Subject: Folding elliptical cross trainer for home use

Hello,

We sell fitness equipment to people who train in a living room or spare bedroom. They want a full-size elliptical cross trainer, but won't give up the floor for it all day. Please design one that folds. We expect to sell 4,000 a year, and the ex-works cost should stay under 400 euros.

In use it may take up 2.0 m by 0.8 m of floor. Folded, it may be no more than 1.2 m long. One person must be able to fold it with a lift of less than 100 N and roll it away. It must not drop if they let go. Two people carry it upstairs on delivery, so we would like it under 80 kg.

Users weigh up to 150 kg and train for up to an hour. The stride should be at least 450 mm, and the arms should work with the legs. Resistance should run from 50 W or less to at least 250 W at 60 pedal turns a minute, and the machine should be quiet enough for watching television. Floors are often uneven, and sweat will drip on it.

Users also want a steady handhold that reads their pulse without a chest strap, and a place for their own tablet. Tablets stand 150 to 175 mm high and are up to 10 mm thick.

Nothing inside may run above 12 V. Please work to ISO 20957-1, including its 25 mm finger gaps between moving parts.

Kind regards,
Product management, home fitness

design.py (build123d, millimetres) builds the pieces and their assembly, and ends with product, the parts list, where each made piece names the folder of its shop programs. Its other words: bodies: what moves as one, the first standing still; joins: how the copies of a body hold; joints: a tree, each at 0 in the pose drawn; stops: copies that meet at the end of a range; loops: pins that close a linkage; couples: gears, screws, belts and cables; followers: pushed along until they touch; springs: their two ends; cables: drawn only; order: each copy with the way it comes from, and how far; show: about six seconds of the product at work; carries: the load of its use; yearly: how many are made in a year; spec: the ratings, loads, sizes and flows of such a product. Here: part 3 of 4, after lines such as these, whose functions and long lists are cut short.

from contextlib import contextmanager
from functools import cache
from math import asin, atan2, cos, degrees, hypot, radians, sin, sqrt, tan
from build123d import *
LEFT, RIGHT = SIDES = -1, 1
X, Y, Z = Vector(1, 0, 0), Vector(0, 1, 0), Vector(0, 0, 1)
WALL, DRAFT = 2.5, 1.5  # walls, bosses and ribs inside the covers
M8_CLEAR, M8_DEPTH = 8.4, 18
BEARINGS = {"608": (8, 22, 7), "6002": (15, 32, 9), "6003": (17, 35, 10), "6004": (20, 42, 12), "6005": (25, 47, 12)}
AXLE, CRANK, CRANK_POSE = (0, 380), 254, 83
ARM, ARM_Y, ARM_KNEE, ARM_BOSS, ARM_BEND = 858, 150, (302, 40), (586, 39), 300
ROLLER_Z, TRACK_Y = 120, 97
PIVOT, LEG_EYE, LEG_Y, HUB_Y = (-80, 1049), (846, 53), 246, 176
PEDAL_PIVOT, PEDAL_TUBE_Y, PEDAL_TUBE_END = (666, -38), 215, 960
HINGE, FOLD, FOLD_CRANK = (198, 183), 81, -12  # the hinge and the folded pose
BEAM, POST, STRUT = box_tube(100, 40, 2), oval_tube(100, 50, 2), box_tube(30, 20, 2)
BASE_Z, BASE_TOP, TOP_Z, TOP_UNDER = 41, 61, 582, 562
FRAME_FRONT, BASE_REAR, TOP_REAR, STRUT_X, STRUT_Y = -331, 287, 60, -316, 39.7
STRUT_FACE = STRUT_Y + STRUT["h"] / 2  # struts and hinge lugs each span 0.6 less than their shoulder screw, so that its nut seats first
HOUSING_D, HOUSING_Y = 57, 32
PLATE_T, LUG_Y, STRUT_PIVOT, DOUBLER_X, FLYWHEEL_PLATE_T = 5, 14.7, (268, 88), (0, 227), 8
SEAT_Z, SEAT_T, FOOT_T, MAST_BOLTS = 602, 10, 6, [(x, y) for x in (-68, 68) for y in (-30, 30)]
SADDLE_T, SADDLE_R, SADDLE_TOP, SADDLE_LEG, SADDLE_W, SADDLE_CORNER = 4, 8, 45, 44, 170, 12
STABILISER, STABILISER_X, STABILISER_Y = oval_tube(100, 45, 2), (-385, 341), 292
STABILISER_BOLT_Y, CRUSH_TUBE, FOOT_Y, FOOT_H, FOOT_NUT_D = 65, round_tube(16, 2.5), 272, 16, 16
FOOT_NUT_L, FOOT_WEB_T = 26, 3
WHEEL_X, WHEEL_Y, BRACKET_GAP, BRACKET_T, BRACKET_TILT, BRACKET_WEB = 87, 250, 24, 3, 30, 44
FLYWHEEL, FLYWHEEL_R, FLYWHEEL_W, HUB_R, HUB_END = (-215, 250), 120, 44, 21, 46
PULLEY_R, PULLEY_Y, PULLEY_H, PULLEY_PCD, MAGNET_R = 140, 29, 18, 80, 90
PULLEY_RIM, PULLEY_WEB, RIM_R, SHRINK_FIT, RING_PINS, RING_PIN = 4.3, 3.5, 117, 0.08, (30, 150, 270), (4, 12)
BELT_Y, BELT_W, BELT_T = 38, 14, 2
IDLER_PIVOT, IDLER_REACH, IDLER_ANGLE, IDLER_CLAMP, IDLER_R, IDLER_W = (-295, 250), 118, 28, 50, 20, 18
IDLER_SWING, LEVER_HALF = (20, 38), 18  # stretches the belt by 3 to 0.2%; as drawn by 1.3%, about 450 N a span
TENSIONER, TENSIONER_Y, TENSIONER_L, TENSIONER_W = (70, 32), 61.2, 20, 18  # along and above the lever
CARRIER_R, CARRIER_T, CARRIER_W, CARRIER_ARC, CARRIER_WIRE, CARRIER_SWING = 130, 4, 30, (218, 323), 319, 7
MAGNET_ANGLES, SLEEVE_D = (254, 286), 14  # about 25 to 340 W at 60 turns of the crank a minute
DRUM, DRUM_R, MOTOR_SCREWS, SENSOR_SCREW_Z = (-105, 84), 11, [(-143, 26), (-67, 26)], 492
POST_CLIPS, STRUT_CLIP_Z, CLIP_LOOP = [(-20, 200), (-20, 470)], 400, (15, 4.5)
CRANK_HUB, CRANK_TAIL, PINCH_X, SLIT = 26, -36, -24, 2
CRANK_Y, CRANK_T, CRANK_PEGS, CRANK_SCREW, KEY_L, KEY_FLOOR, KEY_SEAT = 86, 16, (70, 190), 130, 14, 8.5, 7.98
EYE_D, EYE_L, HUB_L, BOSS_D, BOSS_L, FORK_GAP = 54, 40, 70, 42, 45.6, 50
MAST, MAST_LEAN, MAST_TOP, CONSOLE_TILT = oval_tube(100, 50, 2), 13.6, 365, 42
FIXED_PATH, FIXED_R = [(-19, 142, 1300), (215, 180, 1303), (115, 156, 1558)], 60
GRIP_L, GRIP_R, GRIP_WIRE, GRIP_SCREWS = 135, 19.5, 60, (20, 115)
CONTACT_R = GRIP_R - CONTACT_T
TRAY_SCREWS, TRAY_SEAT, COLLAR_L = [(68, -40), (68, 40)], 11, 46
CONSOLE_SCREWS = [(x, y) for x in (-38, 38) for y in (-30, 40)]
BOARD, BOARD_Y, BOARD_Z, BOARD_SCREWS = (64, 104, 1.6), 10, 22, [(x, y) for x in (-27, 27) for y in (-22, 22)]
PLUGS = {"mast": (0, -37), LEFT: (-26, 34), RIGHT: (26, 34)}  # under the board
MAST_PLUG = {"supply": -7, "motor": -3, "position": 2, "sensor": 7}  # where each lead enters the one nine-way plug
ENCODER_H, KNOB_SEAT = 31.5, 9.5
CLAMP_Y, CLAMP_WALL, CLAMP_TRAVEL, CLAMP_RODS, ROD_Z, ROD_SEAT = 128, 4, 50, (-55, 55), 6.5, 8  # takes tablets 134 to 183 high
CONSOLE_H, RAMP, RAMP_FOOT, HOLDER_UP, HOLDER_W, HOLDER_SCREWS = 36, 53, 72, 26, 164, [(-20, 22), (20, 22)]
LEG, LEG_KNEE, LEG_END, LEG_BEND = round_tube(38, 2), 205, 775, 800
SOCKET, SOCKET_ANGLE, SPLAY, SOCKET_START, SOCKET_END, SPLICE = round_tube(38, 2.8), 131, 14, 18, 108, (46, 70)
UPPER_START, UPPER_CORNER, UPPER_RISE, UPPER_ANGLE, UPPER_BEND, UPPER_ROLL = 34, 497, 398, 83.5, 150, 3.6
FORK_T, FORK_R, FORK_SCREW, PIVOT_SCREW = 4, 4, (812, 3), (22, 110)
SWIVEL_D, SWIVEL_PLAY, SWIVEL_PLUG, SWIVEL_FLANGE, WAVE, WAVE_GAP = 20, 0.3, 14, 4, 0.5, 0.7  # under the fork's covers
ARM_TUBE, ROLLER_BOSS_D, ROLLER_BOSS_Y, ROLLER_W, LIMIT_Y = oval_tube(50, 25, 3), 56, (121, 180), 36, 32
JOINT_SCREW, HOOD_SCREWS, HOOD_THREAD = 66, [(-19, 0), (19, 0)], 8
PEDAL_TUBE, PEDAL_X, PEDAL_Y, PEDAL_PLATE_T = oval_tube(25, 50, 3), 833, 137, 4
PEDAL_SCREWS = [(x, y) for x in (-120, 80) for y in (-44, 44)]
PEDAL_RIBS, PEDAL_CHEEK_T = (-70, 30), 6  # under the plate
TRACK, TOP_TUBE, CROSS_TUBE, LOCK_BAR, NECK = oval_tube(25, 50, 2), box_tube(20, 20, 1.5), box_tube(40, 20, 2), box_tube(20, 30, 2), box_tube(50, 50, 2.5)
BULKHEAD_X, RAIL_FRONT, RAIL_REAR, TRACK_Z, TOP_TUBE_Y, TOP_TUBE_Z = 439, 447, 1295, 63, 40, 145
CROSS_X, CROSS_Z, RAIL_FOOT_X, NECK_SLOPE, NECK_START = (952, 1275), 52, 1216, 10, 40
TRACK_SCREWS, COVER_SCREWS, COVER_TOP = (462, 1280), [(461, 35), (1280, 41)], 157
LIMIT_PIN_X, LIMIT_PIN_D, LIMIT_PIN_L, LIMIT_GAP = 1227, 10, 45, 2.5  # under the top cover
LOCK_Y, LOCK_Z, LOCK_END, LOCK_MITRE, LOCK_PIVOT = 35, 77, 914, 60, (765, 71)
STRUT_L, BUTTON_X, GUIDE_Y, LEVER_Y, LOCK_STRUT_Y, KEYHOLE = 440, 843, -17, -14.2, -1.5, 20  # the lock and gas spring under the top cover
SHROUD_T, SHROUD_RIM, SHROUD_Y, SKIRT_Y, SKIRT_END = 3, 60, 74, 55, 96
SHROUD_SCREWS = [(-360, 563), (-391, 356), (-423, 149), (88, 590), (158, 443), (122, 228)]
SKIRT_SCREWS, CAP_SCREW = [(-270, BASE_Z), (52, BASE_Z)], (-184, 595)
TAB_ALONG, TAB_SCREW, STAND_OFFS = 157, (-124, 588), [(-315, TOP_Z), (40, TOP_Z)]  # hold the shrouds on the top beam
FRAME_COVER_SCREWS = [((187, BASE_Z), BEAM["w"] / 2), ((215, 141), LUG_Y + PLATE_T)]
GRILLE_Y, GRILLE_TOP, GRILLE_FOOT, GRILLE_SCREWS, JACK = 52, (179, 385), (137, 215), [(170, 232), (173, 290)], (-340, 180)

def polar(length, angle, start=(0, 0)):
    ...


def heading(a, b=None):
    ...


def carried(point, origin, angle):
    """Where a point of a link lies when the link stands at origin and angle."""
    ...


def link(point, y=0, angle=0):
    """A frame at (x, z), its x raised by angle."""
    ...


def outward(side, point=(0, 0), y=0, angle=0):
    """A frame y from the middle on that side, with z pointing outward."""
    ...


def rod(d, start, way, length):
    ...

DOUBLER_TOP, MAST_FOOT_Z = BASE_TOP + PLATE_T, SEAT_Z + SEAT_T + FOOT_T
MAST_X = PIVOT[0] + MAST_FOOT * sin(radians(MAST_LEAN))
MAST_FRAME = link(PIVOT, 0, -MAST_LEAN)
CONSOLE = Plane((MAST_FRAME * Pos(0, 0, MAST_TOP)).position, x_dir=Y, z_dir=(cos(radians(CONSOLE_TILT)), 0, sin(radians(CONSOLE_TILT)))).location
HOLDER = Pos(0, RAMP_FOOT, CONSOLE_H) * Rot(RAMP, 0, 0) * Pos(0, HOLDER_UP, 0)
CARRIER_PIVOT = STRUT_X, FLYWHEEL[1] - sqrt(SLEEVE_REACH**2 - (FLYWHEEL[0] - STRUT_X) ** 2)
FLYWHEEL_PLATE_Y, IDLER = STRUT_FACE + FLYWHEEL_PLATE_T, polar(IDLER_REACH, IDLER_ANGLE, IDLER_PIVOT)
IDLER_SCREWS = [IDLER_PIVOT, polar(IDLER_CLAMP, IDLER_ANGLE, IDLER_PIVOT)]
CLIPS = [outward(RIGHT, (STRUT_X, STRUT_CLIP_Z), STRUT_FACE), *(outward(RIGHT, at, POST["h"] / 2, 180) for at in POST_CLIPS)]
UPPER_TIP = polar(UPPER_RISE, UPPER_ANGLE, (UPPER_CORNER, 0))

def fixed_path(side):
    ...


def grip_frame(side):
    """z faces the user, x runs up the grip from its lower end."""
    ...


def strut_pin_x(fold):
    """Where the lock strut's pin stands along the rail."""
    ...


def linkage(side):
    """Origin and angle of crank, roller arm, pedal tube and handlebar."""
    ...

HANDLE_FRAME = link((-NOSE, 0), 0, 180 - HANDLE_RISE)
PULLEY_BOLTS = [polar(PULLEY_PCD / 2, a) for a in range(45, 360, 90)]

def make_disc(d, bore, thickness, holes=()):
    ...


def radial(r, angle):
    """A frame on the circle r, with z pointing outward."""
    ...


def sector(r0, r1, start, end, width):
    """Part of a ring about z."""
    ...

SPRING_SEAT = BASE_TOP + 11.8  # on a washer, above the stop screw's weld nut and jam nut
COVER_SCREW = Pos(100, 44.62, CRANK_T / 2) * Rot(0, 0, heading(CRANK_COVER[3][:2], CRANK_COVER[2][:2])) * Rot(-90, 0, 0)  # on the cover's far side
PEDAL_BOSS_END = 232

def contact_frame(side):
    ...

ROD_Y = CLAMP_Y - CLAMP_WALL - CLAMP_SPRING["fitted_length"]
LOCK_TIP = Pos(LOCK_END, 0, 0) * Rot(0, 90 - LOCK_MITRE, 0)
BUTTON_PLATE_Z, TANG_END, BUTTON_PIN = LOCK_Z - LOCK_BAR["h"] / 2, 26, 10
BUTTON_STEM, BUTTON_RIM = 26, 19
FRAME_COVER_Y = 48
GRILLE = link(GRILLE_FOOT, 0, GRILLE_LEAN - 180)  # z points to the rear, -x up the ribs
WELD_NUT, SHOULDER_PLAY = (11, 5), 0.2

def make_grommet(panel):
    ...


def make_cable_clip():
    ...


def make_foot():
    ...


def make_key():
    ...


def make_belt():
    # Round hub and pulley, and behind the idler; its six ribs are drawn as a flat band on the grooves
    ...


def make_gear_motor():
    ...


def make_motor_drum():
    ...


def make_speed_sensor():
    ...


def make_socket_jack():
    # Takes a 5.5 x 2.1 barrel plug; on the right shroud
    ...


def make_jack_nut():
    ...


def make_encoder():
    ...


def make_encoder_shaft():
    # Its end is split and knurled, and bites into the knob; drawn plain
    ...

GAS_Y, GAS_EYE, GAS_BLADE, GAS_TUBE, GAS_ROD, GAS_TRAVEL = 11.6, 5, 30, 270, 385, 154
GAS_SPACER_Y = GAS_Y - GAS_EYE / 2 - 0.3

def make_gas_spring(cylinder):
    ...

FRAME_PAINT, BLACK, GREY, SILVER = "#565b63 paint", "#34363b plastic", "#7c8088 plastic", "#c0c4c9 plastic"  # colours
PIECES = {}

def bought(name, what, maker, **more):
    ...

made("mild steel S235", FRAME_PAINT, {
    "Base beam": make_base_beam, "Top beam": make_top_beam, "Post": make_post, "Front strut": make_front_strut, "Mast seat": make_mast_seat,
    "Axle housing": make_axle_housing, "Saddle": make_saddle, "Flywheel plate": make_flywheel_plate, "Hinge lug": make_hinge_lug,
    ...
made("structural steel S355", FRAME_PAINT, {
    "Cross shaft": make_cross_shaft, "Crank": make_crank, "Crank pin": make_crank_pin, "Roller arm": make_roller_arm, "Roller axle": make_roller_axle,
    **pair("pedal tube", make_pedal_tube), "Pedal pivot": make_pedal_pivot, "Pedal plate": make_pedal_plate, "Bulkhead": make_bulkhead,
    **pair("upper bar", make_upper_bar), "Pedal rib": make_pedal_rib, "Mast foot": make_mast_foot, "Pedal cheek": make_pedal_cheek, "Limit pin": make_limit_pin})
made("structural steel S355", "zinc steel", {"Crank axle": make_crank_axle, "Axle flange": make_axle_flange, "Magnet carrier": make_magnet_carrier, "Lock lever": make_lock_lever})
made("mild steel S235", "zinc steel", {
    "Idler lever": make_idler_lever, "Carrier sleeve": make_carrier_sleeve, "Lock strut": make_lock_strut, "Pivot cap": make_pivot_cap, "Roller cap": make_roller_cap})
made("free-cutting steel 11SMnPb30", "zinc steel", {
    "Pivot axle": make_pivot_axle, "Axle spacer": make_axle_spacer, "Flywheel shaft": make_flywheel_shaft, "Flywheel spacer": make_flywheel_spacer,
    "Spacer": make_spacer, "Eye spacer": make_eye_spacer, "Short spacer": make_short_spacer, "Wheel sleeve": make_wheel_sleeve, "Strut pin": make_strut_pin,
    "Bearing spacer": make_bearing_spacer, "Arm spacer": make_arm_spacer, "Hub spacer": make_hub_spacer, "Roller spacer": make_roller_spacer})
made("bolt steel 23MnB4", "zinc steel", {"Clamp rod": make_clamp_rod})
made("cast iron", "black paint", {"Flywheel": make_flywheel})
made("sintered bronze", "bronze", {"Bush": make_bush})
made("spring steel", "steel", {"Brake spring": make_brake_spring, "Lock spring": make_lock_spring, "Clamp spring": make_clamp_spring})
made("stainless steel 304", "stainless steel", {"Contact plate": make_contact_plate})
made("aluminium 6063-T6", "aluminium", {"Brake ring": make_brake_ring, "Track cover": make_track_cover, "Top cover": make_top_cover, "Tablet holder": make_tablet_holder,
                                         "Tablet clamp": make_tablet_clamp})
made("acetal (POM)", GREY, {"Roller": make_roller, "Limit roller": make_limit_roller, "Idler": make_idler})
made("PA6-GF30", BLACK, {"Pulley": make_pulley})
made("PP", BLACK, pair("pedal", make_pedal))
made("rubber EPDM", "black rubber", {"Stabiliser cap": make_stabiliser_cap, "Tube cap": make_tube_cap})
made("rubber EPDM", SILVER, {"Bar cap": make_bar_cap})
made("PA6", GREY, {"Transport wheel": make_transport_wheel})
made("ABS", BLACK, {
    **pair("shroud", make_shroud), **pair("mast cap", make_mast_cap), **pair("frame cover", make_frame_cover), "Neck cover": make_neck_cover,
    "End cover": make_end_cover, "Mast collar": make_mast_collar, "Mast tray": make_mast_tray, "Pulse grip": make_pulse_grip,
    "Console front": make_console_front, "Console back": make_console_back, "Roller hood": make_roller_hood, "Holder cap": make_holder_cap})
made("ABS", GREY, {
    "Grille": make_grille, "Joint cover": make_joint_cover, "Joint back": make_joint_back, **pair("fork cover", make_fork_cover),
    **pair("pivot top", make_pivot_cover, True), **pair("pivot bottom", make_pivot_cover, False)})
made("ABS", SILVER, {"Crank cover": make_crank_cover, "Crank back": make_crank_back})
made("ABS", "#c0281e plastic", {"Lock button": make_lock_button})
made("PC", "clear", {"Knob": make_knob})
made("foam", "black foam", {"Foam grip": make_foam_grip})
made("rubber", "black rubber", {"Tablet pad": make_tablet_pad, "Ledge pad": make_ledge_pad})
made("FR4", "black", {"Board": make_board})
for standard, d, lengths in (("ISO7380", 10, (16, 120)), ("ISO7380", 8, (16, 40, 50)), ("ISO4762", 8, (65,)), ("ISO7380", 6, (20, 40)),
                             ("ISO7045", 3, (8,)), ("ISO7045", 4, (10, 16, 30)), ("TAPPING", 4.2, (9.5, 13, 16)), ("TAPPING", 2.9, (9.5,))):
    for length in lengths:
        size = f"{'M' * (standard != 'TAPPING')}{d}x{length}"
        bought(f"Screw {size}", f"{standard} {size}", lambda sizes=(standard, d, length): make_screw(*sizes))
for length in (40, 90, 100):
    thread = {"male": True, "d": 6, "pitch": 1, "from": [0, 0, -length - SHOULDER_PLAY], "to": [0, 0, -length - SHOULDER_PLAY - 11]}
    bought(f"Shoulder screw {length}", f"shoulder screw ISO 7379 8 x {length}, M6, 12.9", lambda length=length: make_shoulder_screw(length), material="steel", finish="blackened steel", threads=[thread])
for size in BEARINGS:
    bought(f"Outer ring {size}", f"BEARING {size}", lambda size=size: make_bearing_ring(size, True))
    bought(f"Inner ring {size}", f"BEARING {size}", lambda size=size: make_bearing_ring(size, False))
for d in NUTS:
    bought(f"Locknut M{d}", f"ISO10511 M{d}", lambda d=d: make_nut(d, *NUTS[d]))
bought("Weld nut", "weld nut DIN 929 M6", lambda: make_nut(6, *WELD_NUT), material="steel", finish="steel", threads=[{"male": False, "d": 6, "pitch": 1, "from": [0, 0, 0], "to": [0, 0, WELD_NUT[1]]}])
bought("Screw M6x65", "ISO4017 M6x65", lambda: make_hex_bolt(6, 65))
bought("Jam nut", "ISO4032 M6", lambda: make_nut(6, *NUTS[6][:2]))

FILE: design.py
bought("Button pin", "spring pin ISO 8752 3 x 12", lambda: rod(3, (0, 0, -6), Z, 12), material="spring steel", finish="blackened steel")

bought("Ring pin", "spring pin ISO 8752 4 x 12", lambda: rod(RING_PIN[0], (0, 0, 0), -Z, RING_PIN[1]), material="spring steel", finish="blackened steel")
bought("Wave washer", "DIN137 M20", lambda: make_disc(37, 21, WAVE))
bought("Pin washer", "large washer ISO 7093 M10", lambda: make_disc(30, 10.5, 2.5), material="steel", finish="zinc steel")
bought("Washer", "large washer ISO 7093 M8", lambda: make_disc(24, M8_CLEAR, 2), material="steel", finish="zinc steel")
bought("Foot", "levelling foot 50 mm, M10 stud", make_foot, finish="black rubber", grams=55, threads=[{"male": True, "d": 10, "pitch": 1.5, "from": [0, 0, FOOT_H], "to": [0, 0, 40]}])
bought("Key", "parallel key DIN 6885 B 8x7x14", make_key, material="steel", finish="steel")
bought("Pulley washer", "large washer ISO 7093 M6", lambda: make_disc(18, 6.4, 1.6), material="steel", finish="zinc steel")
bought("Push-on ring", "toothed push-on ring for a 25 mm shaft", lambda: make_disc(41, 24.95, 1), material="spring steel", finish="blackened steel")
bought("Beam grommet", "grommet for a 25 mm hole in 2 mm sheet", lambda: make_grommet(2), material="rubber", finish="black rubber")
bought("Console grommet", "grommet for a 25 mm hole in 3 mm sheet", lambda: make_grommet(3), material="rubber", finish="black rubber")
bought("Cable clip", "P-clip 6 mm", make_cable_clip, material="PA6", finish=BLACK)
bought("Belt", "ribbed belt 6 PJ 1067", make_belt, material="rubber", finish="black rubber")
bought("Brake magnet", "neodymium arc magnet 30 x 30 x 8, N35SH for 150 C", lambda: sector(CARRIER_R - 8, CARRIER_R, -7, 7, CARRIER_W), finish="nickel", grams=54)
bought("Sensor magnet", "MAGNET 10x5", lambda: rod(10, (0, 0, 0), Z, 5))
bought("Speed sensor", "reed sensor with lead, 10 W", make_speed_sensor, finish=BLACK, grams=8)
MOTOR = "worm gear motor 6 V 2 W, 2.5 Nm, with potentiometer and wire drum"
bought("Gear motor", MOTOR, make_gear_motor, finish=GREY, grams=150)
bought("Motor drum", MOTOR, make_motor_drum, finish=SILVER, grams=8)
# The gas spring gives 116 to 136 Nm against the rail's 150 to 160 Nm when low, and 87 against 78 Nm when up, where it still has stroke in hand
GAS_SPRING, ENCODER = "gas spring 10/22, 660 long, 200 stroke, 1000 N, damped in compression", "rotary encoder EC11 with push switch, knurled shaft 6 x 25"
bought("Gas cylinder", GAS_SPRING, lambda: make_gas_spring(True), material="steel", finish="black paint", grams=300)
bought("Gas rod", GAS_SPRING, lambda: make_gas_spring(False), material="steel", finish="chrome", grams=255)
bought("Encoder", ENCODER, make_encoder, finish="steel", grams=4)
bought("Encoder shaft", ENCODER, make_encoder_shaft, finish="aluminium", grams=2)
bought("Supply socket", "JACK 5.5x2.1", make_socket_jack)
bought("Socket nut", "ISO4035 M8x1", make_jack_nut)

# ---------------------------------------------------------------- assembly, step by step

PLACES, BODIES, JOINS, STEPS = {name: [] for name in PIECES}, {"frame": []}, [], [[]]
FLIP = Rot(180, 0, 0)
HAND = {LEFT: "Left", RIGHT: "Right"}


def flat(point=(0, 0), y=0, angle=0):
    """For a plate drawn in the side view: it reaches from y toward the left."""
    return link(point, y, angle) * Rot(90, 0, 0)


def axis_of(place, way=Z):
    return (place * Pos(way)).position - place.position


def place_copy(name, place, body):
    PLACES[name].append(place)
    BODIES.setdefault(body, []).append(copy := f"{name}-{len(PLACES[name])}")
    return copy


def join(kind, copy, *others):
    JOINS.extend([copy, other, kind] for other in others)


def step(what, way, **how):
    """way is the move that takes it out again, or a list of such moves."""
    if isinstance(way, list):
        how["path"] = way
    elif way:
        how.update({"from": way.normalized(), "travel": way.length})
    STEPS[-1].append({"put": what, **how})


def put(name, place, body, way=None, how=None, **joins):
    copy = place_copy(name, place, body)
    step([copy], way, **how or {})
    for kind, others in joins.items():
        join(kind, copy, *([others] if isinstance(others, str) else others))
    return copy

@contextmanager
def aside(name, way, **how):
    """What is put inside is built aside, and then brought in as one."""
    STEPS.append([])
    yield
    steps = STEPS.pop()
    STEPS[-1].append({"group": name, "steps": steps})
    step([f"@{name}"], way, **how)


def fit(name, place, body, travel=40, **joins):
    """A piece that comes in along its own z."""
    return put(name, place, body, axis_of(place) * travel, **joins)


def screw(size, place, body, travel=None):
    return fit(f"Screw {size}", place, body, travel or float(size.partition("x")[2]) + 2)


def bolt(size, place, grip, body):
    copy = screw(size, place, body)
    fit(f"Locknut {size.partition('x')[0]}", place * Pos(0, 0, -grip) * FLIP, body, 18)
    return copy


def pivot_screw(length, place, body):
    """Its nut seats on the shoulder, and leaves what it passes through unclamped."""
    fit(f"Shoulder screw {length}", place, body, length + 13)
    fit("Locknut M6", place * Pos(0, 0, -length - SHOULDER_PLAY) * FLIP, body, 18)


def end_screw(place, body, washer="Washer"):
    size, thickness = {"Washer": ("M8x16", 2), "Pin washer": ("M10x16", 2.5)}.get(washer, ("M8x16", 4))
    fit(washer, place, body, 10)
    return screw(size, place * Pos(0, 0, thickness), body)


def bearing(size, mouth, housing, housing_body, shaft_body):
    """Pressed in flush with the mouth; gives the inner ring."""
    width = BEARINGS[size][2]
    outer, inner = (place_copy(f"{ring} ring {size}", mouth * Pos(0, 0, -width), body) for ring, body in (("Outer", housing_body), ("Inner", shaft_body)))
    step([outer, inner], axis_of(mouth) * 70)
    join("press", outer, housing)
    return inner


def bearings(size, middle, length, housing, housing_body, shaft_body, spacer=None):
    if spacer:
        fit(spacer, middle * Pos(0, 0, BEARINGS[size][2] - length / 2), shaft_body, 70)
    return [bearing(size, middle * end * Pos(0, 0, length / 2), housing, housing_body, shaft_body) for end in (Pos(), FLIP)]


def bushes(middle, sleeve, body):
    for end in (Pos(), FLIP):
        fit("Bush", middle * end * Pos(0, 0, BOSS_L / 2), body, press=sleeve)


def tensioner(above):
    """On the tensioning screw's axis, so far above the middle of the idler's lever."""
    return link(IDLER_PIVOT, -TENSIONER_Y, IDLER_ANGLE) * Pos(TENSIONER[0], 0, above)


def weld_frame():
    beam = put("Base beam", Pos(0, 0, BASE_Z), "frame")
    for x, turned in ((FRAME_FRONT - SADDLE_T, 180), (BASE_REAR + SADDLE_T, 0)):
        place = Pos(x, 0, BASE_Z + STABILISER["h"] / 2) * Rot(0, 0, turned)
        put("Saddle", place, "frame", axis_of(place, X) * 60, weld=beam)
    put("Weld nut", Pos(FLYWHEEL[0], 0, BASE_TOP), "frame", Z * 30, weld=beam)
    doublers = [fit("Doubler", Pos(x, 0, BASE_TOP), "frame", weld=beam) for x in DOUBLER_X]
    lugs = [put("Hinge lug", flat(y=y), "frame", Z * 60, weld=doublers[1]) for y in (-LUG_Y, LUG_Y + PLATE_T)]
    sleeve = put("Bush sleeve", flat(HINGE, BOSS_L / 2), "frame", Y * 80, weld=lugs)
    post = put("Post", Pos(), "frame", Z * 60, weld=doublers[0])
    housing = put("Axle housing", flat(AXLE), "frame", Y * 90, weld=post)
    struts = [put("Front strut", Pos(STRUT_X, side * STRUT_Y, 0), "frame", Z * 60, weld=beam) for side in SIDES]
    plates = [put("Flywheel plate", flat(y=y), "frame", Y * side * 60, weld=strut) for strut, side, y in zip(struts, SIDES, (-STRUT_FACE, FLYWHEEL_PLATE_Y))]
    fit("Tensioner lug", tensioner(TENSIONER[1]), "frame", weld=plates[0])
    top = put("Top beam", Pos(0, 0, TOP_Z), "frame", Z * 60, weld=[post, *struts])
    put("Mast seat", Pos(MAST_X, 0, SEAT_Z), "frame", Z * 30, weld=top)
    bushes(flat(HINGE), sleeve, "frame")
    fit("Beam grommet", Pos(MAST_X, 0, TOP_UNDER), "frame", -30)
    for place in CLIPS:
        fit("Cable clip", place, "frame")
        screw("4.2x13", place * Pos(0, 0, 2), "frame")
    return housing


def fit_brake():
    with aside("carrier", [X * 40 - Z * 8, -Y * 200]):
        carrier = put("Magnet carrier", flat(FLYWHEEL), "carrier")
        put("Carrier sleeve", flat(CARRIER_PIVOT), "carrier", -X * 40, weld=carrier)
        for angle in MAGNET_ANGLES:
            put("Brake magnet", flat(FLYWHEEL, 0, angle), "carrier", -Y * 50, glue=carrier)
    pivot_screw(100, outward(LEFT, CARRIER_PIVOT, STRUT_FACE), "frame")
    put("Jam nut", Pos(FLYWHEEL[0], 0, BASE_TOP + WELD_NUT[1]), "frame", -Y * 90)
    put("Pulley washer", Pos(FLYWHEEL[0], 0, SPRING_SEAT) * FLIP, "frame", -Y * 90)
    put("Brake spring", Pos(FLYWHEEL[0], 0, SPRING_SEAT), "frame", -Y * 90)
    # Stops the magnets short of the ring. With the flywheel in, open spanners reach its head between the magnets, and its jam nut under the spring
    screw("M6x65", Pos(FLYWHEEL[0], 0, FLYWHEEL[1] - CARRIER_R + 0.1), "frame")
    step([place_copy("Gear motor", Pos(0, 0, BASE_TOP), "frame"), place_copy("Motor drum", flat(DRUM), "drum")], Y * 100)
    for at in MOTOR_SCREWS:
        screw("4.2x13", Pos(*at, BASE_TOP + 3), "frame")


def fit_drive(housing):
    with aside("flywheel", [Z * 185, X * 40, -Y * 200]):
        wheel = put("Flywheel", flat(FLYWHEEL), "flywheel")
        ring = fit("Brake ring", flat(FLYWHEEL), "flywheel", 90, press=wheel)
        for angle in RING_PINS:
            fit("Ring pin", flat(FLYWHEEL) * radial(FLYWHEEL_R - 0.2, angle), "flywheel", 20, press=[wheel, ring])
        fit("Flywheel shaft", flat(FLYWHEEL), "frame", 120)
        bearings("6002", flat(FLYWHEEL), 2 * HUB_END, wheel, "flywheel", "frame")
        for side in SIDES:
            fit("Flywheel spacer", outward(side, FLYWHEEL, HUB_END), "frame")
    for side in SIDES:
        end_screw(outward(side, FLYWHEEL, FLYWHEEL_PLATE_Y), "frame")
    fit("Speed sensor", outward(LEFT, (0, SENSOR_SCREW_Z), POST["h"] / 2), "frame", 60)
    screw("4.2x13", outward(LEFT, (0, SENSOR_SCREW_Z), POST["h"] / 2 + 3), "frame")
    bearings("6005", flat(AXLE), 2 * HOUSING_Y, housing, "frame", "crank", "Bearing spacer")
    axle, web = flat(AXLE, 0, CRANK_POSE), PULLEY_Y + PULLEY_H
    with aside("axle", -Y * 200):
        shaft = put("Crank axle", axle, "crank")
        fit("Axle flange", axle * Pos(0, 0, web), "crank", 80, weld=shaft)
        pulley = fit("Pulley", axle * Pos(0, 0, PULLEY_Y), "crank", -170)
        for at in PULLEY_BOLTS:
            screw("M6x20", axle * Pos(*at, web + PLATE_T), "crank")
            fit("Pulley washer", axle * Pos(*at, web - PULLEY_WEB) * FLIP, "crank", 20)
            fit("Locknut M6", axle * Pos(*at, web - PULLEY_WEB - 1.6) * FLIP, "crank", 18)
        fit("Sensor magnet", axle * Pos(MAGNET_R, 0, web - PULLEY_WEB - 5), "crank", -30, glue=pulley)
    fit("Axle spacer", outward(RIGHT, AXLE, HOUSING_Y), "crank", 90)
    # The belt is hung on the flywheel's hub before its shaft is bolted in, and rolled onto the pulley here
    put("Belt", flat(y=BELT_W / 2 - BELT_Y), "frame", how={"in_place": "threaded"})
    lever = outward(LEFT, IDLER_PIVOT, FLYWHEEL_PLATE_Y, IDLER_ANGLE)
    pin = lever * Pos(IDLER_REACH, 0, 0)
    with aside("idler", -Y * 120):
        put("Idler lever", lever, "frame")
        screw("M8x50", pin * Pos(0, 0, PLATE_T), "frame")
        fit("Spacer", pin * Pos(0, 0, -10), "frame", -60)
        with aside("idler wheel", Y * 60):
            wheel = put("Idler", middle := pin * Pos(0, 0, -10 - IDLER_W / 2), "idler")
            fit("Short spacer", middle * Pos(0, 0, -2), "frame")
            bearings("608", middle, IDLER_W, wheel, "idler", "frame")
        fit("Short spacer", pin * Pos(0, 0, -14 - IDLER_W), "frame", -40)
        fit("Locknut M8", pin * Pos(0, 0, -14 - IDLER_W) * FLIP, "frame")
    # The screw presses the lever down until the belt is tight; then the lever is clamped
    with aside("tensioner", axis_of(tensioner(0)) * 45):
        put("Screw M6x40", tensioner(LEVER_HALF + 40), "frame")
        fit("Jam nut", tensioner(TENSIONER[1] + FLYWHEEL_PLATE_T), "frame", -30)
    for at in IDLER_SCREWS:
        end_screw(outward(LEFT, at, FLYWHEEL_PLATE_Y + PLATE_T), "frame")


def fit_stabilisers():
    for name, x, way in (("Front stabiliser", STABILISER_X[0], -1), ("Middle stabiliser", STABILISER_X[1], 1)):
        middle = Pos(x, 0, BASE_Z)
        with aside(name.lower(), X * way * 120):
            bar = put(name, middle, "frame")
            if way < 0:
                put("Handle", middle * HANDLE_FRAME, "frame", axis_of(HANDLE_FRAME, X) * 70, weld=bar)
            for side in SIDES:
                fit("Foot web", outward(side, (x, BASE_Z), FOOT_Y - FOOT_WEB_T / 2, 90 + 90 * side), "frame", weld=bar)
                fit("Foot nut", Pos(x, side * FOOT_Y, FOOT_H), "frame", -40, weld=bar)
                put("Crush tube", middle * Pos(0, side * STABILISER_BOLT_Y, 0), "frame", X * 110, weld=bar)
                if way > 0:
                    put("Wheel bracket", flat((x + WHEEL_X, BASE_Z), side * WHEEL_Y, BRACKET_TILT), "frame", X * 60, weld=bar)
            for side in SIDES:
                fit("Foot", Pos(x, side * FOOT_Y, 0), "frame", -40)
                fit("Stabiliser cap", outward(side, (x, BASE_Z), STABILISER_Y), "frame", press=bar)
                if way > 0:
                    centre = outward(side, (x + WHEEL_X, BASE_Z), WHEEL_Y)
                    with aside(wheel := f"{HAND[side].lower()} wheel", X * 80):
                        put("Transport wheel", centre * Pos(0, 0, 0.5 - BRACKET_GAP / 2), wheel)
                        fit("Wheel sleeve", centre * Pos(0, 0, -BRACKET_GAP / 2), "frame")
                    bolt("M8x40", centre * Pos(0, 0, BRACKET_GAP / 2 + BRACKET_T), BRACKET_GAP + 2 * BRACKET_T, "frame")
        for side in SIDES:
            bolt("M10x120", middle * Pos(way * STABILISER["w"] / 2, side * STABILISER_BOLT_Y, 0) * Rot(0, 90 * way, 0), STABILISER["w"] + SADDLE_T, "frame")


def weld_rail():
    bulkhead = put("Bulkhead", Plane.YZ.offset(BULKHEAD_X).location, "rail")
    neck = put("Neck", link(HINGE, 0, -NECK_SLOPE), "rail", -X * 60, weld=bulkhead)
    for side, y in zip(SIDES, (-FORK_GAP / 2, FORK_GAP / 2 + PLATE_T)):
        put("Hinge cheek", flat(HINGE, y, -NECK_SLOPE), "rail", Y * side * 40, weld=neck)
    tracks = [put("Track", Pos(0, side * TRACK_Y, TRACK_Z), "rail", X * 60, weld=bulkhead) for side in SIDES]
    middle, rear = (put("Cross tube", flat((x, CROSS_Z)), "rail", -Z * 60, weld=tracks) for x in CROSS_X)
    bars = [put("Lock bar", Pos(0, side * LOCK_Y, LOCK_Z), "rail", Z * 60, weld=[bulkhead, middle]) for side in SIDES]
    pads = [put("Guide pad", flat((x, LOCK_PIVOT[1]), GUIDE_Y - PLATE_T), "rail", Z * 60, weld=bars[0]) for x in (strut_pin_x(FOLD) - 20, LOCK_PIVOT[0] - 18)]
    put("Lock guide", flat(y=GUIDE_Y), "rail", Z * 60, weld=pads)
    put("Button plate", Pos(BUTTON_X, 0, BUTTON_PLATE_Z - 3), "rail", -Z * 40, weld=bars)
    for side, bar, track in zip(SIDES, bars, tracks):
        fit("Bar end", Pos(0, side * LOCK_Y, LOCK_Z) * LOCK_TIP, "rail", weld=bar)
        fit("Foot nut", Pos(RAIL_FOOT_X, side * TRACK_Y, FOOT_H), "rail", -40, weld=track)
        post = put("Rail post", Pos(CROSS_X[1], side * TOP_TUBE_Y, 0), "rail", Z * 60, weld=rear)
        top = put(f"{HAND[side]} top tube", Pos(0, side * TOP_TUBE_Y, TOP_TUBE_Z), "rail", Z * 60, weld=[bulkhead, post])
        fit("Limit pin", Pos(LIMIT_PIN_X, side * TOP_TUBE_Y, TOP_TUBE_Z + TOP_TUBE["h"] / 2), "rail", 60, weld=top)

def fit_rail():
    strut = flat(STRUT_PIVOT, LOCK_STRUT_Y, heading(STRUT_PIVOT, (strut_pin_x(0), LOCK_PIVOT[1])))
    with aside("rail", [X * 30 + Z * 8, X * 200 + Z * 40]):
        weld_rail()
        with aside("strut", [X * KEYHOLE, Y * 8, -Z * 100]):
            bar = put("Lock strut", strut, "strut")
            fit("Strut pin", strut * Pos(STRUT_L, 0, 0), "strut", press=bar)
        put("Lock spring", Pos(BUTTON_X, LEVER_Y, BUTTON_PLATE_Z), "rail", Z * 120)
        lever = put("Lock lever", flat(y=LEVER_Y + PLATE_T / 2), "latch", Z * 160)
        button = fit("Lock button", Pos(BUTTON_X, LEVER_Y, TANG_END + BUTTON_STEM) * FLIP, "latch")
        fit("Button pin", flat((BUTTON_X, TANG_END + BUTTON_PIN), LEVER_Y), "latch", press=[lever, button])
        for y in (LOCK_STRUT_Y, GAS_SPACER_Y, LOCK_Y - LOCK_BAR["w"] / 2 - 0.5):
            put("Spacer", flat(LOCK_PIVOT, y), "rail", -Z * 80)
        gas = heading(STRUT_PIVOT, LOCK_PIVOT)
        step([place_copy("Gas cylinder", link(LOCK_PIVOT, GAS_Y, gas + 180), "cylinder"), place_copy("Gas rod", link(STRUT_PIVOT, GAS_Y, gas), "rod")], -Z * 100)
        pivot_screw(2 * LOCK_Y + LOCK_BAR["w"], outward(RIGHT, LOCK_PIVOT, LOCK_Y + LOCK_BAR["w"] / 2), "rail")
        for side in SIDES:
            fit("Foot", Pos(RAIL_FOOT_X, side * TRACK_Y, 0), "rail", -40)
            fit("Track cover", Pos(0, side * TRACK_Y, TRACK_Z), "rail", 120)
            for x in TRACK_SCREWS:
                screw("4.2x13", Pos(x, side * TRACK_Y, TRACK_Z + TRACK["h"] / 2 + 2), "rail")
        fit("Top cover", Pos(0, 0, COVER_TOP), "rail")
    for side in SIDES:
        screw("M8x16", outward(side, HINGE, FORK_GAP / 2 + PLATE_T), "rail")
    put("Spacer", flat(STRUT_PIVOT, GAS_SPACER_Y), "frame", -X * 120)
    pivot_screw(40, outward(LEFT, STRUT_PIVOT, LUG_Y + PLATE_T), "frame")
    for name, (x, y) in zip(("Neck cover", "End cover"), COVER_SCREWS):
        fit(name, Pos(), "rail", 200)
        for side in SIDES:
            screw("4.2x13", Pos(x, side * y, COVER_TOP + WALL), "rail")


def fit_mast():
    with aside("mast", Z * 100):
        mast = put("Mast", MAST_FRAME, "frame")
        fit("Mast foot", Pos(MAST_X, 0, MAST_FOOT_Z - FOOT_T), "frame", -40, weld=mast)
        shaft = fit("Cross shaft", flat(PIVOT), "frame", 300, weld=mast)
        put("Tray bracket", MAST_FRAME * Pos(0, 0, TRAY_SEAT - 3), "frame", axis_of(MAST_FRAME, X) * 60, weld=mast)
        fit("Console plate", CONSOLE * Pos(0, 0, -3), "frame", weld=mast)
        bar = put("Left fixed bar", Pos(), "frame", -Y * 90, weld=mast)
        put("Right fixed bar", Pos(), "frame", Y * 60, weld=bar)
        fit("Console grommet", CONSOLE * Pos(0, 0, -3), "frame", 30)
        for side in SIDES:
            fit("Mast collar", collar := outward(side, PIVOT, MAST["h"] / 2), "frame", 220)
            fit("Push-on ring", collar * Pos(0, 0, COLLAR_L), "frame", 170, press=shaft)
            grip = put("Pulse grip", grip_frame(side), "frame", axis_of(grip_frame(side), X) * 160)
            for x in GRIP_SCREWS:
                screw("2.9x9.5", grip_frame(side) * Pos(x, 0, -GRIP_R) * FLIP, "frame")
            for half in SIDES:
                fit("Contact plate", grip_frame(side) * contact_frame(half), "frame", glue=grip)
        put("Mast tray", MAST_FRAME, "frame", [axis_of(MAST_FRAME) * 45, axis_of(MAST_FRAME, X) * 100])
        for at in TRAY_SCREWS:
            screw("4.2x13", MAST_FRAME * Pos(*at, TRAY_SEAT - 3) * FLIP, "frame")
    for x, y in MAST_BOLTS:
        screw("M10x16", Pos(MAST_X + x, y, MAST_FOOT_Z), "frame")


def fit_shrouds():
    with aside("right shroud", Y * 200):
        put("Right shroud", outward(RIGHT), "frame")
        put("Grille", GRILLE, "frame", -Y * 120)
        for x, z in GRILLE_SCREWS:
            thinner = ((GRILLE.inverse() * Pos(x, 0, z)).position.Z - 4) / 96  # the cheek's draft
            bolt("M4x16", outward(RIGHT, (x, z), GRILLE_Y + WALL), WALL + 4 - thinner, "frame")
        fit("Supply socket", outward(RIGHT, JACK, SHROUD_Y + 1), "frame")
        fit("Socket nut", outward(RIGHT, JACK, SHROUD_Y - SHROUD_T) * FLIP, "frame")
    fit("Left shroud", outward(LEFT), "frame", 200)
    for at in SHROUD_SCREWS:
        screw("4.2x16", outward(LEFT, at, WALL), "frame")
    for side in SIDES:
        screw("4.2x13", outward(side, TAB_SCREW, BEAM["w"] / 2 + WALL), "frame")
        fit(f"{HAND[side]} mast cap", outward(side), "frame", 100)
        fit(f"{HAND[side]} frame cover", outward(side, y=FRAME_COVER_Y), "frame", 100)
        for at, y in [(at, BEAM["w"] / 2) for at in (*SKIRT_SCREWS, CAP_SCREW)] + FRAME_COVER_SCREWS:
            screw("4.2x13" if y == BEAM["w"] / 2 else "M4x10", outward(side, at, y + WALL), "frame", 50)


def fit_crank(side, angle):
    crank = outward(side, AXLE, CRANK_Y, angle)
    axle = outward(side, AXLE, CRANK_Y + 1, angle)
    fit("Key", axle * Plane((KEY_FLOOR, 0, 0), x_dir=Z, z_dir=X).location, "crank", 20, press="Crank axle-1")
    with aside(f"{HAND[side].lower()} crank", Y * side * 60):
        arm = put("Crank", crank, "crank")
        fit("Crank pin", crank * Pos(CRANK, 0, 0), "crank", weld=arm)
        fit("Crank back", crank * FLIP, "crank")
        screw("M4x10", crank * Pos(CRANK_SCREW, 0, -WALL) * FLIP, "crank")
    end_screw(crank * Pos(0, 0, CRANK_T), "crank", "Pivot cap")
    bolt("M8x65", crank * Pos(PINCH_X, CRANK_HUB, CRANK_T / 2) * Rot(-90, 0, 0), 2 * CRANK_HUB, "crank")
    join("clamp", arm, "Crank axle-1")
    fit("Crank cover", crank, "crank", 110)
    screw("M4x30", crank * COVER_SCREW, "crank")

def fit_arm(side, pin, angle):
    hand = HAND[side].lower()
    body, roller = f"{hand} arm", carried((ARM, 0), pin, angle)
    joint, axle, sleeve = outward(side, pin, ARM_Y, angle + heading(ARM_KNEE)), outward(side, roller, 0, angle + 115), outward(side, carried(ARM_BOSS, pin, angle), ARM_Y)
    with aside(body, Y * side * 160, turn={"at": link(pin).position, "axis": -Y, "angle": degrees(5.8 / (roller[0] - pin[0]))}):
        arm = put("Roller arm", link(pin, side * ARM_Y, angle), body)
        eye = fit("Arm eye", joint, body, 70, weld=arm)
        boss_ = fit("Bush sleeve", sleeve * Pos(0, 0, -BOSS_L / 2), body, 70, weld=arm)
        stub = fit("Roller axle", axle, body, 170, weld=arm)
        bearings("6005", joint, EYE_L, eye, body, "crank", "Arm spacer")
        bushes(sleeve, boss_, body)
        end_screw(axle * Pos(0, 0, ROLLER_BOSS_Y[1]), body, "Roller cap")
        fit("Roller hood", axle * Pos(0, 0, ROLLER_BOSS_Y[0] - 50), body, -120)
        for at in HOOD_SCREWS:
            screw("M3x8", axle * Pos(*at, ROLLER_BOSS_Y[0] - WALL) * FLIP, body)
        with aside(f"{hand} roller", Y * -side * 120):
            wheel = put("Roller", axle * Pos(0, 0, TRACK_Y), f"{hand} roller")
            join("press", stub, *bearings("6003", axle * Pos(0, 0, TRACK_Y), ROLLER_W, wheel, f"{hand} roller", body, "Roller spacer"))
        fit("Joint back", joint * FLIP, body, 60)
        screw("M4x10", joint * FLIP * Pos(JOINT_SCREW, 0, ARM_TUBE["h"] / 2 + WALL), body)
    end_screw(joint * Pos(0, 0, EYE_L / 2), "crank", "Pin washer")
    fit("Joint cover", joint, body, 60)
    screw("M4x10", joint * Pos(JOINT_SCREW, 0, ARM_TUBE["h"] / 2 + WALL), body)
    fit("Limit roller", axle * Pos(0, 0, LIMIT_Y + 0.2), f"{hand} roller", -220)
    end_screw(axle * Pos(0, 0, LIMIT_Y) * FLIP, body)


def fit_pedal(side, eye_at, angle):
    hand = HAND[side].lower()
    body, frame = f"{hand} pedal", link(eye_at, 0, angle)
    eye, pivot = outward(side, eye_at, LEG_Y), outward(side, carried(PEDAL_PIVOT, eye_at, angle))
    plate, up = frame * Pos(PEDAL_X, side * PEDAL_Y, ARM_TUBE["w"] / 2), axis_of(frame)
    with aside(body, Y * side * 250):
        bar = put(f"{HAND[side]} pedal tube", frame, body)
        sleeve = fit("Eye", eye, body, 70, weld=bar)
        boss_ = put("Pedal pivot", pivot, body, -up * 60, weld=bar)
        cheek_y = side * (PEDAL_TUBE_Y - (PEDAL_TUBE["w"] + PEDAL_CHEEK_T) / 2)
        put("Pedal cheek", flat(eye_at, cheek_y + PEDAL_CHEEK_T / 2, angle), body, up * 80, weld=[bar, boss_])
        deck = fit("Pedal plate", plate, body, weld=bar)
        for x in PEDAL_RIBS:
            rib = frame * Pos(PEDAL_X + x - side * PEDAL_PLATE_T / 2, side * PEDAL_TUBE_Y, 0) * Rot(0, 0, 90 * side) * Rot(90, 0, 0)
            put("Pedal rib", rib, body, Y * -side * 60, weld=[bar, deck])
        bearings("6004", eye, EYE_L, sleeve, body, f"{hand} fork")
        fit("Pivot axle", eye, f"{hand} fork", 80)
        for end in (Pos(), FLIP):
            fit("Eye spacer", eye * end * Pos(0, 0, EYE_L / 2), f"{hand} fork")
        fit("Tube cap", frame * Pos(PEDAL_TUBE_END, side * PEDAL_TUBE_Y, 0) * Rot(0, 90, 0), body, press=bar)
        end_screw(pivot * Pos(0, 0, PEDAL_BOSS_END), body, "Pivot cap")
    inner, way_in = pivot * Pos(0, 0, ARM_Y - FORK_GAP / 2) * FLIP, [Y * -side * 20, up * 200]
    put("Pivot cap", inner, body, way_in)
    put("Screw M8x16", inner * Pos(0, 0, 4), body, way_in)
    fit(f"{HAND[side]} pedal", plate * Pos(0, 0, PEDAL_PLATE_T), body)
    for at in PEDAL_SCREWS:
        screw("4.2x16", plate * Pos(*at, 0) * FLIP, body)


def fit_handlebar(side, eye_at, angle):
    hand = HAND[side].lower()
    body, mirrored = f"{hand} handlebar", Rot(90 - 90 * side, 0, 0)
    hub, fork, cover = outward(side, PIVOT, HUB_Y), flat(PIVOT, side * LEG_Y, angle), link(PIVOT, 0, angle + SOCKET_ANGLE)
    socket = cover * Pos(0, side * HUB_Y, 0) * Rot(0, 0, side * SPLAY)
    upper = socket * Rot(-side * UPPER_ROLL, 0, 0)
    with aside(f"{hand} leg", Y * side * 120, turn={"at": link(PIVOT).position, "axis": Y, "angle": 6}):
        sleeve = put("Hub", hub, body)
        leg = put("Leg", link(PIVOT, side * HUB_Y, angle) * mirrored, body, axis_of(fork, X) * 60, weld=sleeve)
        put("Socket", socket * mirrored, body, axis_of(cover, X) * 60, weld=sleeve)
        fit("Swivel pin", swivel := fork * Pos(LEG_END, 0, 0) * Rot(0, 90, 0), body, weld=leg)
        put("Fork", fork, f"{hand} fork", axis_of(swivel) * 30)
        fit("Wave washer", swivel * Pos(0, 0, FORK_T), body, 10)
        end_screw(swivel * Pos(0, 0, FORK_T + WAVE_GAP), body, "Pivot cap")
        bearings("6004", hub, HUB_L, sleeve, body, "frame", "Hub spacer")
    end_screw(hub * Pos(0, 0, HUB_L / 2), "frame")
    for end in SIDES:
        screw("M8x16", outward(end, eye_at, end * side * LEG_Y + FORK_GAP / 2 + FORK_T), f"{hand} fork")
    for end in SIDES:
        fit(f"{HAND[end]} fork cover", outward(end, PIVOT, end * side * LEG_Y, angle), body, 60)
    screw("4.2x16", fork * Pos(*FORK_SCREW, -WALL) * FLIP, body, 60)
    with aside(f"{hand} upper bar", axis_of(socket, X) * 100):
        bar = put(f"{HAND[side]} upper bar", upper, body)
        put("Foam grip", upper, body, how={"along": bar}, press=bar)
        fit("Bar cap", upper * Pos(UPPER_TIP[0], 0, UPPER_TIP[1]) * Rot(0, 90 - UPPER_ANGLE, 0), body, press=bar)
    for x, end in zip(SPLICE, (Pos(), FLIP)):
        bolt("M8x50", socket * Pos(x, 0, 0) * end * Pos(0, 0, SOCKET["d"] / 2), SOCKET["d"], body)
    along_leg = axis_of(fork, X) * LEG_KNEE + Y * side * (LEG_Y - HUB_Y)
    put(f"{HAND[side]} pivot bottom", cover * FLIP, body, [axis_of(cover) * -8, along_leg / 3, X * 120])
    fit(f"{HAND[side]} pivot top", cover, body, 70)
    screw("4.2x16", cover * Pos(PIVOT_SCREW[0], side * PIVOT_SCREW[1], WALL), body)


def fit_console():
    top, holder = CONSOLE * Pos(0, 0, BOARD_Z + BOARD[2]), CONSOLE * HOLDER
    with aside("console", axis_of(CONSOLE) * 60):
        put("Console front", CONSOLE, "frame")
        with aside("holder", axis_of(holder) * 30):
            back = put("Tablet holder", holder, "frame")
            clamp = put("Tablet clamp", holder, "clamp", axis_of(holder, Y) * 30)
            for x in CLAMP_RODS:
                put("Clamp spring", place := holder * Pos(x, ROD_Y, ROD_Z) * Rot(-90, 0, 0), "frame", Y * (60 if x > 0 else -60))
                fit("Clamp rod", place, "clamp", -150, press=clamp)
            for end in (0, 180):
                fit("Holder cap", holder * Pos(0, 0, ROD_Z) * Rot(0, end, 0) * Plane.YZ.offset(HOLDER_W / 2).location * Pos(0, -ROD_Z), "frame", press=back)
        for at in HOLDER_SCREWS:
            screw("4.2x9.5", holder * Pos(*at, -WALL) * FLIP, "frame")
        put("Tablet pad", holder * Pos(0, 69, 13), "frame", Y * 200, glue=back)
        for side in SIDES:
            put("Ledge pad", holder * Pos(side * 34, 4, 24.5) * Rot(-90, 0, 0), "frame", Y * side * 120, glue=back)
        with aside("board", axis_of(CONSOLE) * -80):
            board = put("Board", CONSOLE * Pos(0, 0, BOARD_Z), "frame")
            step([encoder := place_copy("Encoder", top, "frame"), shaft := place_copy("Encoder shaft", top, "knob")], axis_of(CONSOLE) * 30)
            join("solder", encoder, board)
        for at in BOARD_SCREWS:
            screw("2.9x9.5", CONSOLE * Pos(*at, BOARD_Z) * FLIP, "frame")
        fit("Knob", top * Pos(0, 0, ENCODER_H - KNOB_SEAT), "knob", 30, press=shaft)
        fit("Console back", CONSOLE, "frame", -60)
    for at in CONSOLE_SCREWS:
        screw("4.2x16", CONSOLE * Pos(*at, -3) * FLIP, "frame")


def assemble():
    housing = weld_frame()
    fit_brake()
    fit_drive(housing)
    fit_stabilisers()
    fit("Pivot axle", flat(HINGE), "rail", 80)
    fit_rail()
    fit_mast()
    fit_shrouds()
    for side in SIDES:
        crank, arm, pedal, handlebar = linkage(side)
        fit_crank(side, crank[1])
        fit_arm(side, *arm)
        fit_pedal(side, *pedal)
        fit_handlebar(side, pedal[0], handlebar[1])
    fit_console()

def copies(name):
    piece = PIECES[name][0]()
    return [place * piece for place in PLACES[name]]


def hinge(name, on, moves, at, y=0, **more):
    return {"name": name, "type": "hinge", "on": on, "moves": moves, "at": [at[0], y, at[1]], "axis": [0, -1, 0], **more}


def loop(first, second, at, y=0, **more):
    return {"between": [first, second], "at": [at[0], y, at[1]], "axis": [0, -1, 0], **more}


def side_joints(side):
    hand = HAND[side].lower()
    _, (pin, arm), _, (_, swing) = linkage(side)
    leg = link(PIVOT, side * LEG_Y, swing)
    return [hinge(f"{hand} arm", "crank", f"{hand} arm", pin, side * ARM_Y),
            hinge(f"{hand} roller", f"{hand} arm", f"{hand} roller", carried((ARM, 0), pin, arm), side * TRACK_Y),
            hinge(f"{hand} pedal", f"{hand} arm", f"{hand} pedal", carried(ARM_BOSS, pin, arm), side * ARM_Y),
            hinge(f"{hand} handlebar", "frame", f"{hand} handlebar", PIVOT, side * HUB_Y),
            {"name": f"{hand} swivel", "type": "hinge", "on": f"{hand} handlebar", "moves": f"{hand} fork", "at": on(leg, LEG_END, 0, 0), "axis": axis_of(leg, X)},
            hinge(f"{hand} wheel", "frame", f"{hand} wheel", (STABILISER_X[1] + WHEEL_X, BASE_Z), side * WHEEL_Y)]


def side_loops(side):
    hand = HAND[side].lower()
    _, (pin, arm), (eye, _), _ = linkage(side)
    return [loop("rail", f"{hand} roller", carried((ARM, 0), pin, arm), side * TRACK_Y, type="slot", along=[1, 0, 0]),
            loop(f"{hand} pedal", f"{hand} fork", eye, side * LEG_Y)]


def cable(d, *points, finish="black rubber", ends=("frame", "frame")):
    points = [Vector(p) for p in points]
    ways = [(b - a).normalized() for a, b in zip(points[:1] + points, points[1:] + points[-1:])]
    return {"d": d, "finish": finish, "through": [[ends[k > 0], p, way] for k, (p, way) in enumerate(zip(points, ways))]}


def on(frame, *point):
    return (frame * Pos(*point)).position


def cables():
    """Supply, motor and sensor leads run up inside the mast to the board; the pulse leads run inside the fixed bars."""
    # The leads part at a plug in the mast's foot, and the 9 V adapter comes with the machine; neither is drawn
    def up_the_mast(y):
        inside = (MAST_X, y, MAST_FOOT_Z + 20), on(MAST_FRAME, 28, y, 0), on(MAST_FRAME, 28, y, MAST_TOP - 105)
        return (MAST_X, y, TOP_UNDER - 25), *inside, on(CONSOLE, y, 0, -20), on(CONSOLE, y, 0, 5)

    def clipped(clips, x=0):
        return sorted((on(clip, CLIP_LOOP[0] + x, y, CLIP_LOOP[1]) for clip in clips for y in (-8, 8)), key=lambda point: point.Z)

    def plug_in(name):
        x, y = PLUGS.get(name) or (PLUGS["mast"][0] + MAST_PLUG[name], PLUGS["mast"][1])
        return on(CONSOLE, x, y, BOARD_Z - 10), on(CONSOLE, x, y, BOARD_Z)

    def pulse_lead(side, half):
        grip, (root, *corners, _) = grip_frame(side), fixed_path(side)
        bends = [edge @ (k / 2) for edge in FilletPolyline(on(grip, 0, 0, 0), *corners[::-1], root, radius=FIXED_R).edges().filter_by(GeomType.CIRCLE) for k in range(3)]
        return cable(1.2, on(grip, GRIP_WIRE, half * 5, sqrt(CONTACT_R**2 - 5**2)), on(grip, GRIP_WIRE, half * 4.5, 13), on(grip, GRIP_WIRE - 12, half, 3), on(grip, 0, half, 0), *bends,
                     (root[0], side * 12, root[2]), (root[0], side * 2, root[2] + 22), on(CONSOLE, side * 2, 5, -20), on(CONSOLE, side * 2, 5, 5), *plug_in(side))

    wire = polar(CARRIER_R + CARRIER_T, CARRIER_WIRE, FLYWHEEL)
    return [cable(3, (JACK[0], SHROUD_Y - 12, JACK[1]), (JACK[0] + 5, 56, JACK[1] + 50), (JACK[0] + 10, 56, 320), *clipped(CLIPS[:1]), (STRUT_X + 40, 35, 480), *up_the_mast(6), *plug_in("supply")),
            *[cable(2.5, (DRUM[0] + 4 * y, 35, BASE_TOP + 44), (DRUM[0] + 30, 35 + y, 150), *clipped(CLIPS[1:], y), (-90, 20 + y, 515), *up_the_mast(y), *plug_in(name))
              for name, y in (("motor", 1.4), ("position", -1.4))],
            cable(2, (-7, -28, SENSOR_SCREW_Z - 20), (-35, -26, SENSOR_SCREW_Z - 10), (-75, -8, 515), *up_the_mast(-6), *plug_in("sensor")),
            *[pulse_lead(side, half) for side in SIDES for half in SIDES],
            # The wire winds onto the drum, 25 mm in 120 degrees, and has a nipple behind the carrier; drawn as a straight pull
            cable(1.5, (DRUM[0] - DRUM_R, 0, DRUM[1]), (wire[0], 0, wire[1]), finish="steel", ends=("drum", "carrier"))]


assemble()

if __name__ == "__main__":
    assembly = Compound(children=[
        *copies("Base beam"),  # Base beam
        *copies("Top beam"),  # Top beam
        *copies("Post"),  # Post
        *copies("Front strut"),  # Front strut
        *copies("Mast seat"),  # Mast seat
        *copies("Axle housing"),  # Axle housing
        *copies("Saddle"),  # Saddle
        *copies("Flywheel plate"),  # Flywheel plate
        *copies("Hinge lug"),  # Hinge lug
        *copies("Bush sleeve"),  # Bush sleeve
        *copies("Front stabiliser"),  # Front stabiliser
        *copies("Middle stabiliser"),  # Middle stabiliser
        *copies("Handle"),  # Handle
        *copies("Foot nut"),  # Foot nut
        *copies("Wheel bracket"),  # Wheel bracket
        *copies("Mast"),  # Mast
        *copies("Doubler"),  # Doubler
        *copies("Crush tube"),  # Crush tube
        *copies("Tray bracket"),  # Tray bracket
        *copies("Console plate"),  # Console plate
        *copies("Left fixed bar"),  # Left fixed bar
        *copies("Right fixed bar"),  # Right fixed bar
        *copies("Eye"),  # Eye
        *copies("Hub"),  # Hub
        *copies("Leg"),  # Leg
        *copies("Socket"),  # Socket
        *copies("Fork"),  # Fork
        *copies("Track"),  # Track
        *copies("Left top tube"),  # Left top tube
        *copies("Right top tube"),  # Right top tube
        *copies("Cross tube"),  # Cross tube
        *copies("Rail post"),  # Rail post
        *copies("Lock bar"),  # Lock bar
        *copies("Bar end"),  # Bar end
        *copies("Neck"),  # Neck
        *copies("Hinge cheek"),  # Hinge cheek
        *copies("Lock guide"),  # Lock guide
        *copies("Guide pad"),  # Guide pad
        *copies("Button plate"),  # Button plate
        *copies("Cross shaft"),  # Cross shaft
        *copies("Crank"),  # Crank
        *copies("Crank pin"),  # Crank pin
        *copies("Roller arm"),  # Roller arm
        *copies("Roller axle"),  # Roller axle
        *copies("Left pedal tube"),  # Left pedal tube
        *copies("Right pedal tube"),  # Right pedal tube
        *copies("Pedal pivot"),  # Pedal pivot
        *copies("Pedal plate"),  # Pedal plate
        *copies("Bulkhead"),  # Bulkhead
        *copies("Left upper bar"),  # Left upper bar
        *copies("Right upper bar"),  # Right upper bar
        *copies("Pedal rib"),  # Pedal rib
        *copies("Mast foot"),  # Mast foot
        *copies("Crank axle"),  # Crank axle
        *copies("Axle flange"),  # Axle flange
        *copies("Magnet carrier"),  # Magnet carrier
        *copies("Lock lever"),  # Lock lever
        *copies("Idler lever"),  # Idler lever
        *copies("Carrier sleeve"),  # Carrier sleeve
        *copies("Lock strut"),  # Lock strut
        *copies("Pivot cap"),  # Pivot cap
        *copies("Roller cap"),  # Roller cap
        *copies("Pivot axle"),  # Pivot axle
        *copies("Axle spacer"),  # Axle spacer
        *copies("Flywheel shaft"),  # Flywheel shaft
        *copies("Flywheel spacer"),  # Flywheel spacer
        *copies("Spacer"),  # Spacer
        *copies("Eye spacer"),  # Eye spacer
        *copies("Short spacer"),  # Short spacer
        *copies("Bearing spacer"),  # Bearing spacer
        *copies("Wheel sleeve"),  # Wheel sleeve
        *copies("Strut pin"),  # Strut pin
        *copies("Clamp rod"),  # Clamp rod
        *copies("Flywheel"),  # Flywheel
        *copies("Bush"),  # Bush
        *copies("Brake spring"),  # Brake spring
        *copies("Lock spring"),  # Lock spring
        *copies("Clamp spring"),  # Clamp spring
        *copies("Contact plate"),  # Contact plate
        *copies("Brake ring"),  # Brake ring
        *copies("Track cover"),  # Track cover
        *copies("Top cover"),  # Top cover
        *copies("Tablet holder"),  # Tablet holder
        *copies("Tablet clamp"),  # Tablet clamp
        *copies("Roller"),  # Roller
        *copies("Limit roller"),  # Limit roller
        *copies("Idler"),  # Idler
        *copies("Pulley"),  # Pulley
        *copies("Left pedal"),  # Left pedal
        *copies("Right pedal"),  # Right pedal
        *copies("Stabiliser cap"),  # Stabiliser cap
        *copies("Tube cap"),  # Tube cap
        *copies("Bar cap"),  # Bar cap
        *copies("Transport wheel"),  # Transport wheel
        *copies("Left shroud"),  # Left shroud
        *copies("Right shroud"),  # Right shroud
        *copies("Left mast cap"),  # Left mast cap
        *copies("Right mast cap"),  # Right mast cap
        *copies("Left frame cover"),  # Left frame cover
        *copies("Right frame cover"),  # Right frame cover
        *copies("Neck cover"),  # Neck cover
        *copies("End cover"),  # End cover
        *copies("Mast collar"),  # Mast collar
        *copies("Mast tray"),  # Mast tray
        *copies("Pulse grip"),  # Pulse grip
        *copies("Console front"),  # Console front
        *copies("Console back"),  # Console back
        *copies("Roller hood"),  # Roller hood
        *copies("Grille"),  # Grille
        *copies("Joint cover"),  # Joint cover
        *copies("Joint back"),  # Joint back
        *copies("Left fork cover"),  # Left fork cover
        *copies("Right fork cover"),  # Right fork cover
        *copies("Left pivot top"),  # Left pivot top
        *copies("Right pivot top"),  # Right pivot top
        *copies("Left pivot bottom"),  # Left pivot bottom
        *copies("Right pivot bottom"),  # Right pivot bottom
        *copies("Crank cover"),  # Crank cover
        *copies("Crank back"),  # Crank back
        *copies("Lock button"),  # Lock button
        *copies("Knob"),  # Knob
        *copies("Foam grip"),  # Foam grip
        *copies("Tablet pad"),  # Tablet pad
        *copies("Ledge pad"),  # Ledge pad
        *copies("Board"),  # Board
        *copies("Foot web"),  # Foot web
        *copies("Tensioner lug"),  # Tensioner lug
        *copies("Arm eye"),  # Arm eye
        *copies("Swivel pin"),  # Swivel pin
        *copies("Pedal cheek"),  # Pedal cheek
        *copies("Limit pin"),  # Limit pin
        *copies("Arm spacer"),  # Arm spacer
        *copies("Hub spacer"),  # Hub spacer
        *copies("Roller spacer"),  # Roller spacer
        *copies("Holder cap"),  # Holder cap
        *copies("Screw M10x16"),  # Screw M10x16
        *copies("Screw M10x120"),  # Screw M10x120
        *copies("Screw M8x16"),  # Screw M8x16
        *copies("Screw M8x40"),  # Screw M8x40
        *copies("Screw M8x50"),  # Screw M8x50
        *copies("Screw M8x65"),  # Screw M8x65
        *copies("Screw M6x20"),  # Screw M6x20
        *copies("Screw M6x40"),  # Screw M6x40
        *copies("Screw M6x65"),  # Screw M6x65
        *copies("Screw M3x8"),  # Screw M3x8
        *copies("Screw M4x10"),  # Screw M4x10
        *copies("Screw M4x16"),  # Screw M4x16
        *copies("Screw M4x30"),  # Screw M4x30
        *copies("Screw 4.2x9.5"),  # Screw 4.2x9.5
        *copies("Screw 4.2x13"),  # Screw 4.2x13
        *copies("Screw 4.2x16"),  # Screw 4.2x16
        *copies("Screw 2.9x9.5"),  # Screw 2.9x9.5
        *copies("Shoulder screw 40"),  # Shoulder screw 40
        *copies("Shoulder screw 90"),  # Shoulder screw 90
        *copies("Shoulder screw 100"),  # Shoulder screw 100
        *copies("Outer ring 608"),  # Outer ring 608
        *copies("Inner ring 608"),  # Inner ring 608
        *copies("Outer ring 6002"),  # Outer ring 6002
        *copies("Inner ring 6002"),  # Inner ring 6002
        *copies("Outer ring 6003"),  # Outer ring 6003
        *copies("Inner ring 6003"),  # Inner ring 6003
        *copies("Outer ring 6004"),  # Outer ring 6004
        *copies("Inner ring 6004"),  # Inner ring 6004
        *copies("Outer ring 6005"),  # Outer ring 6005
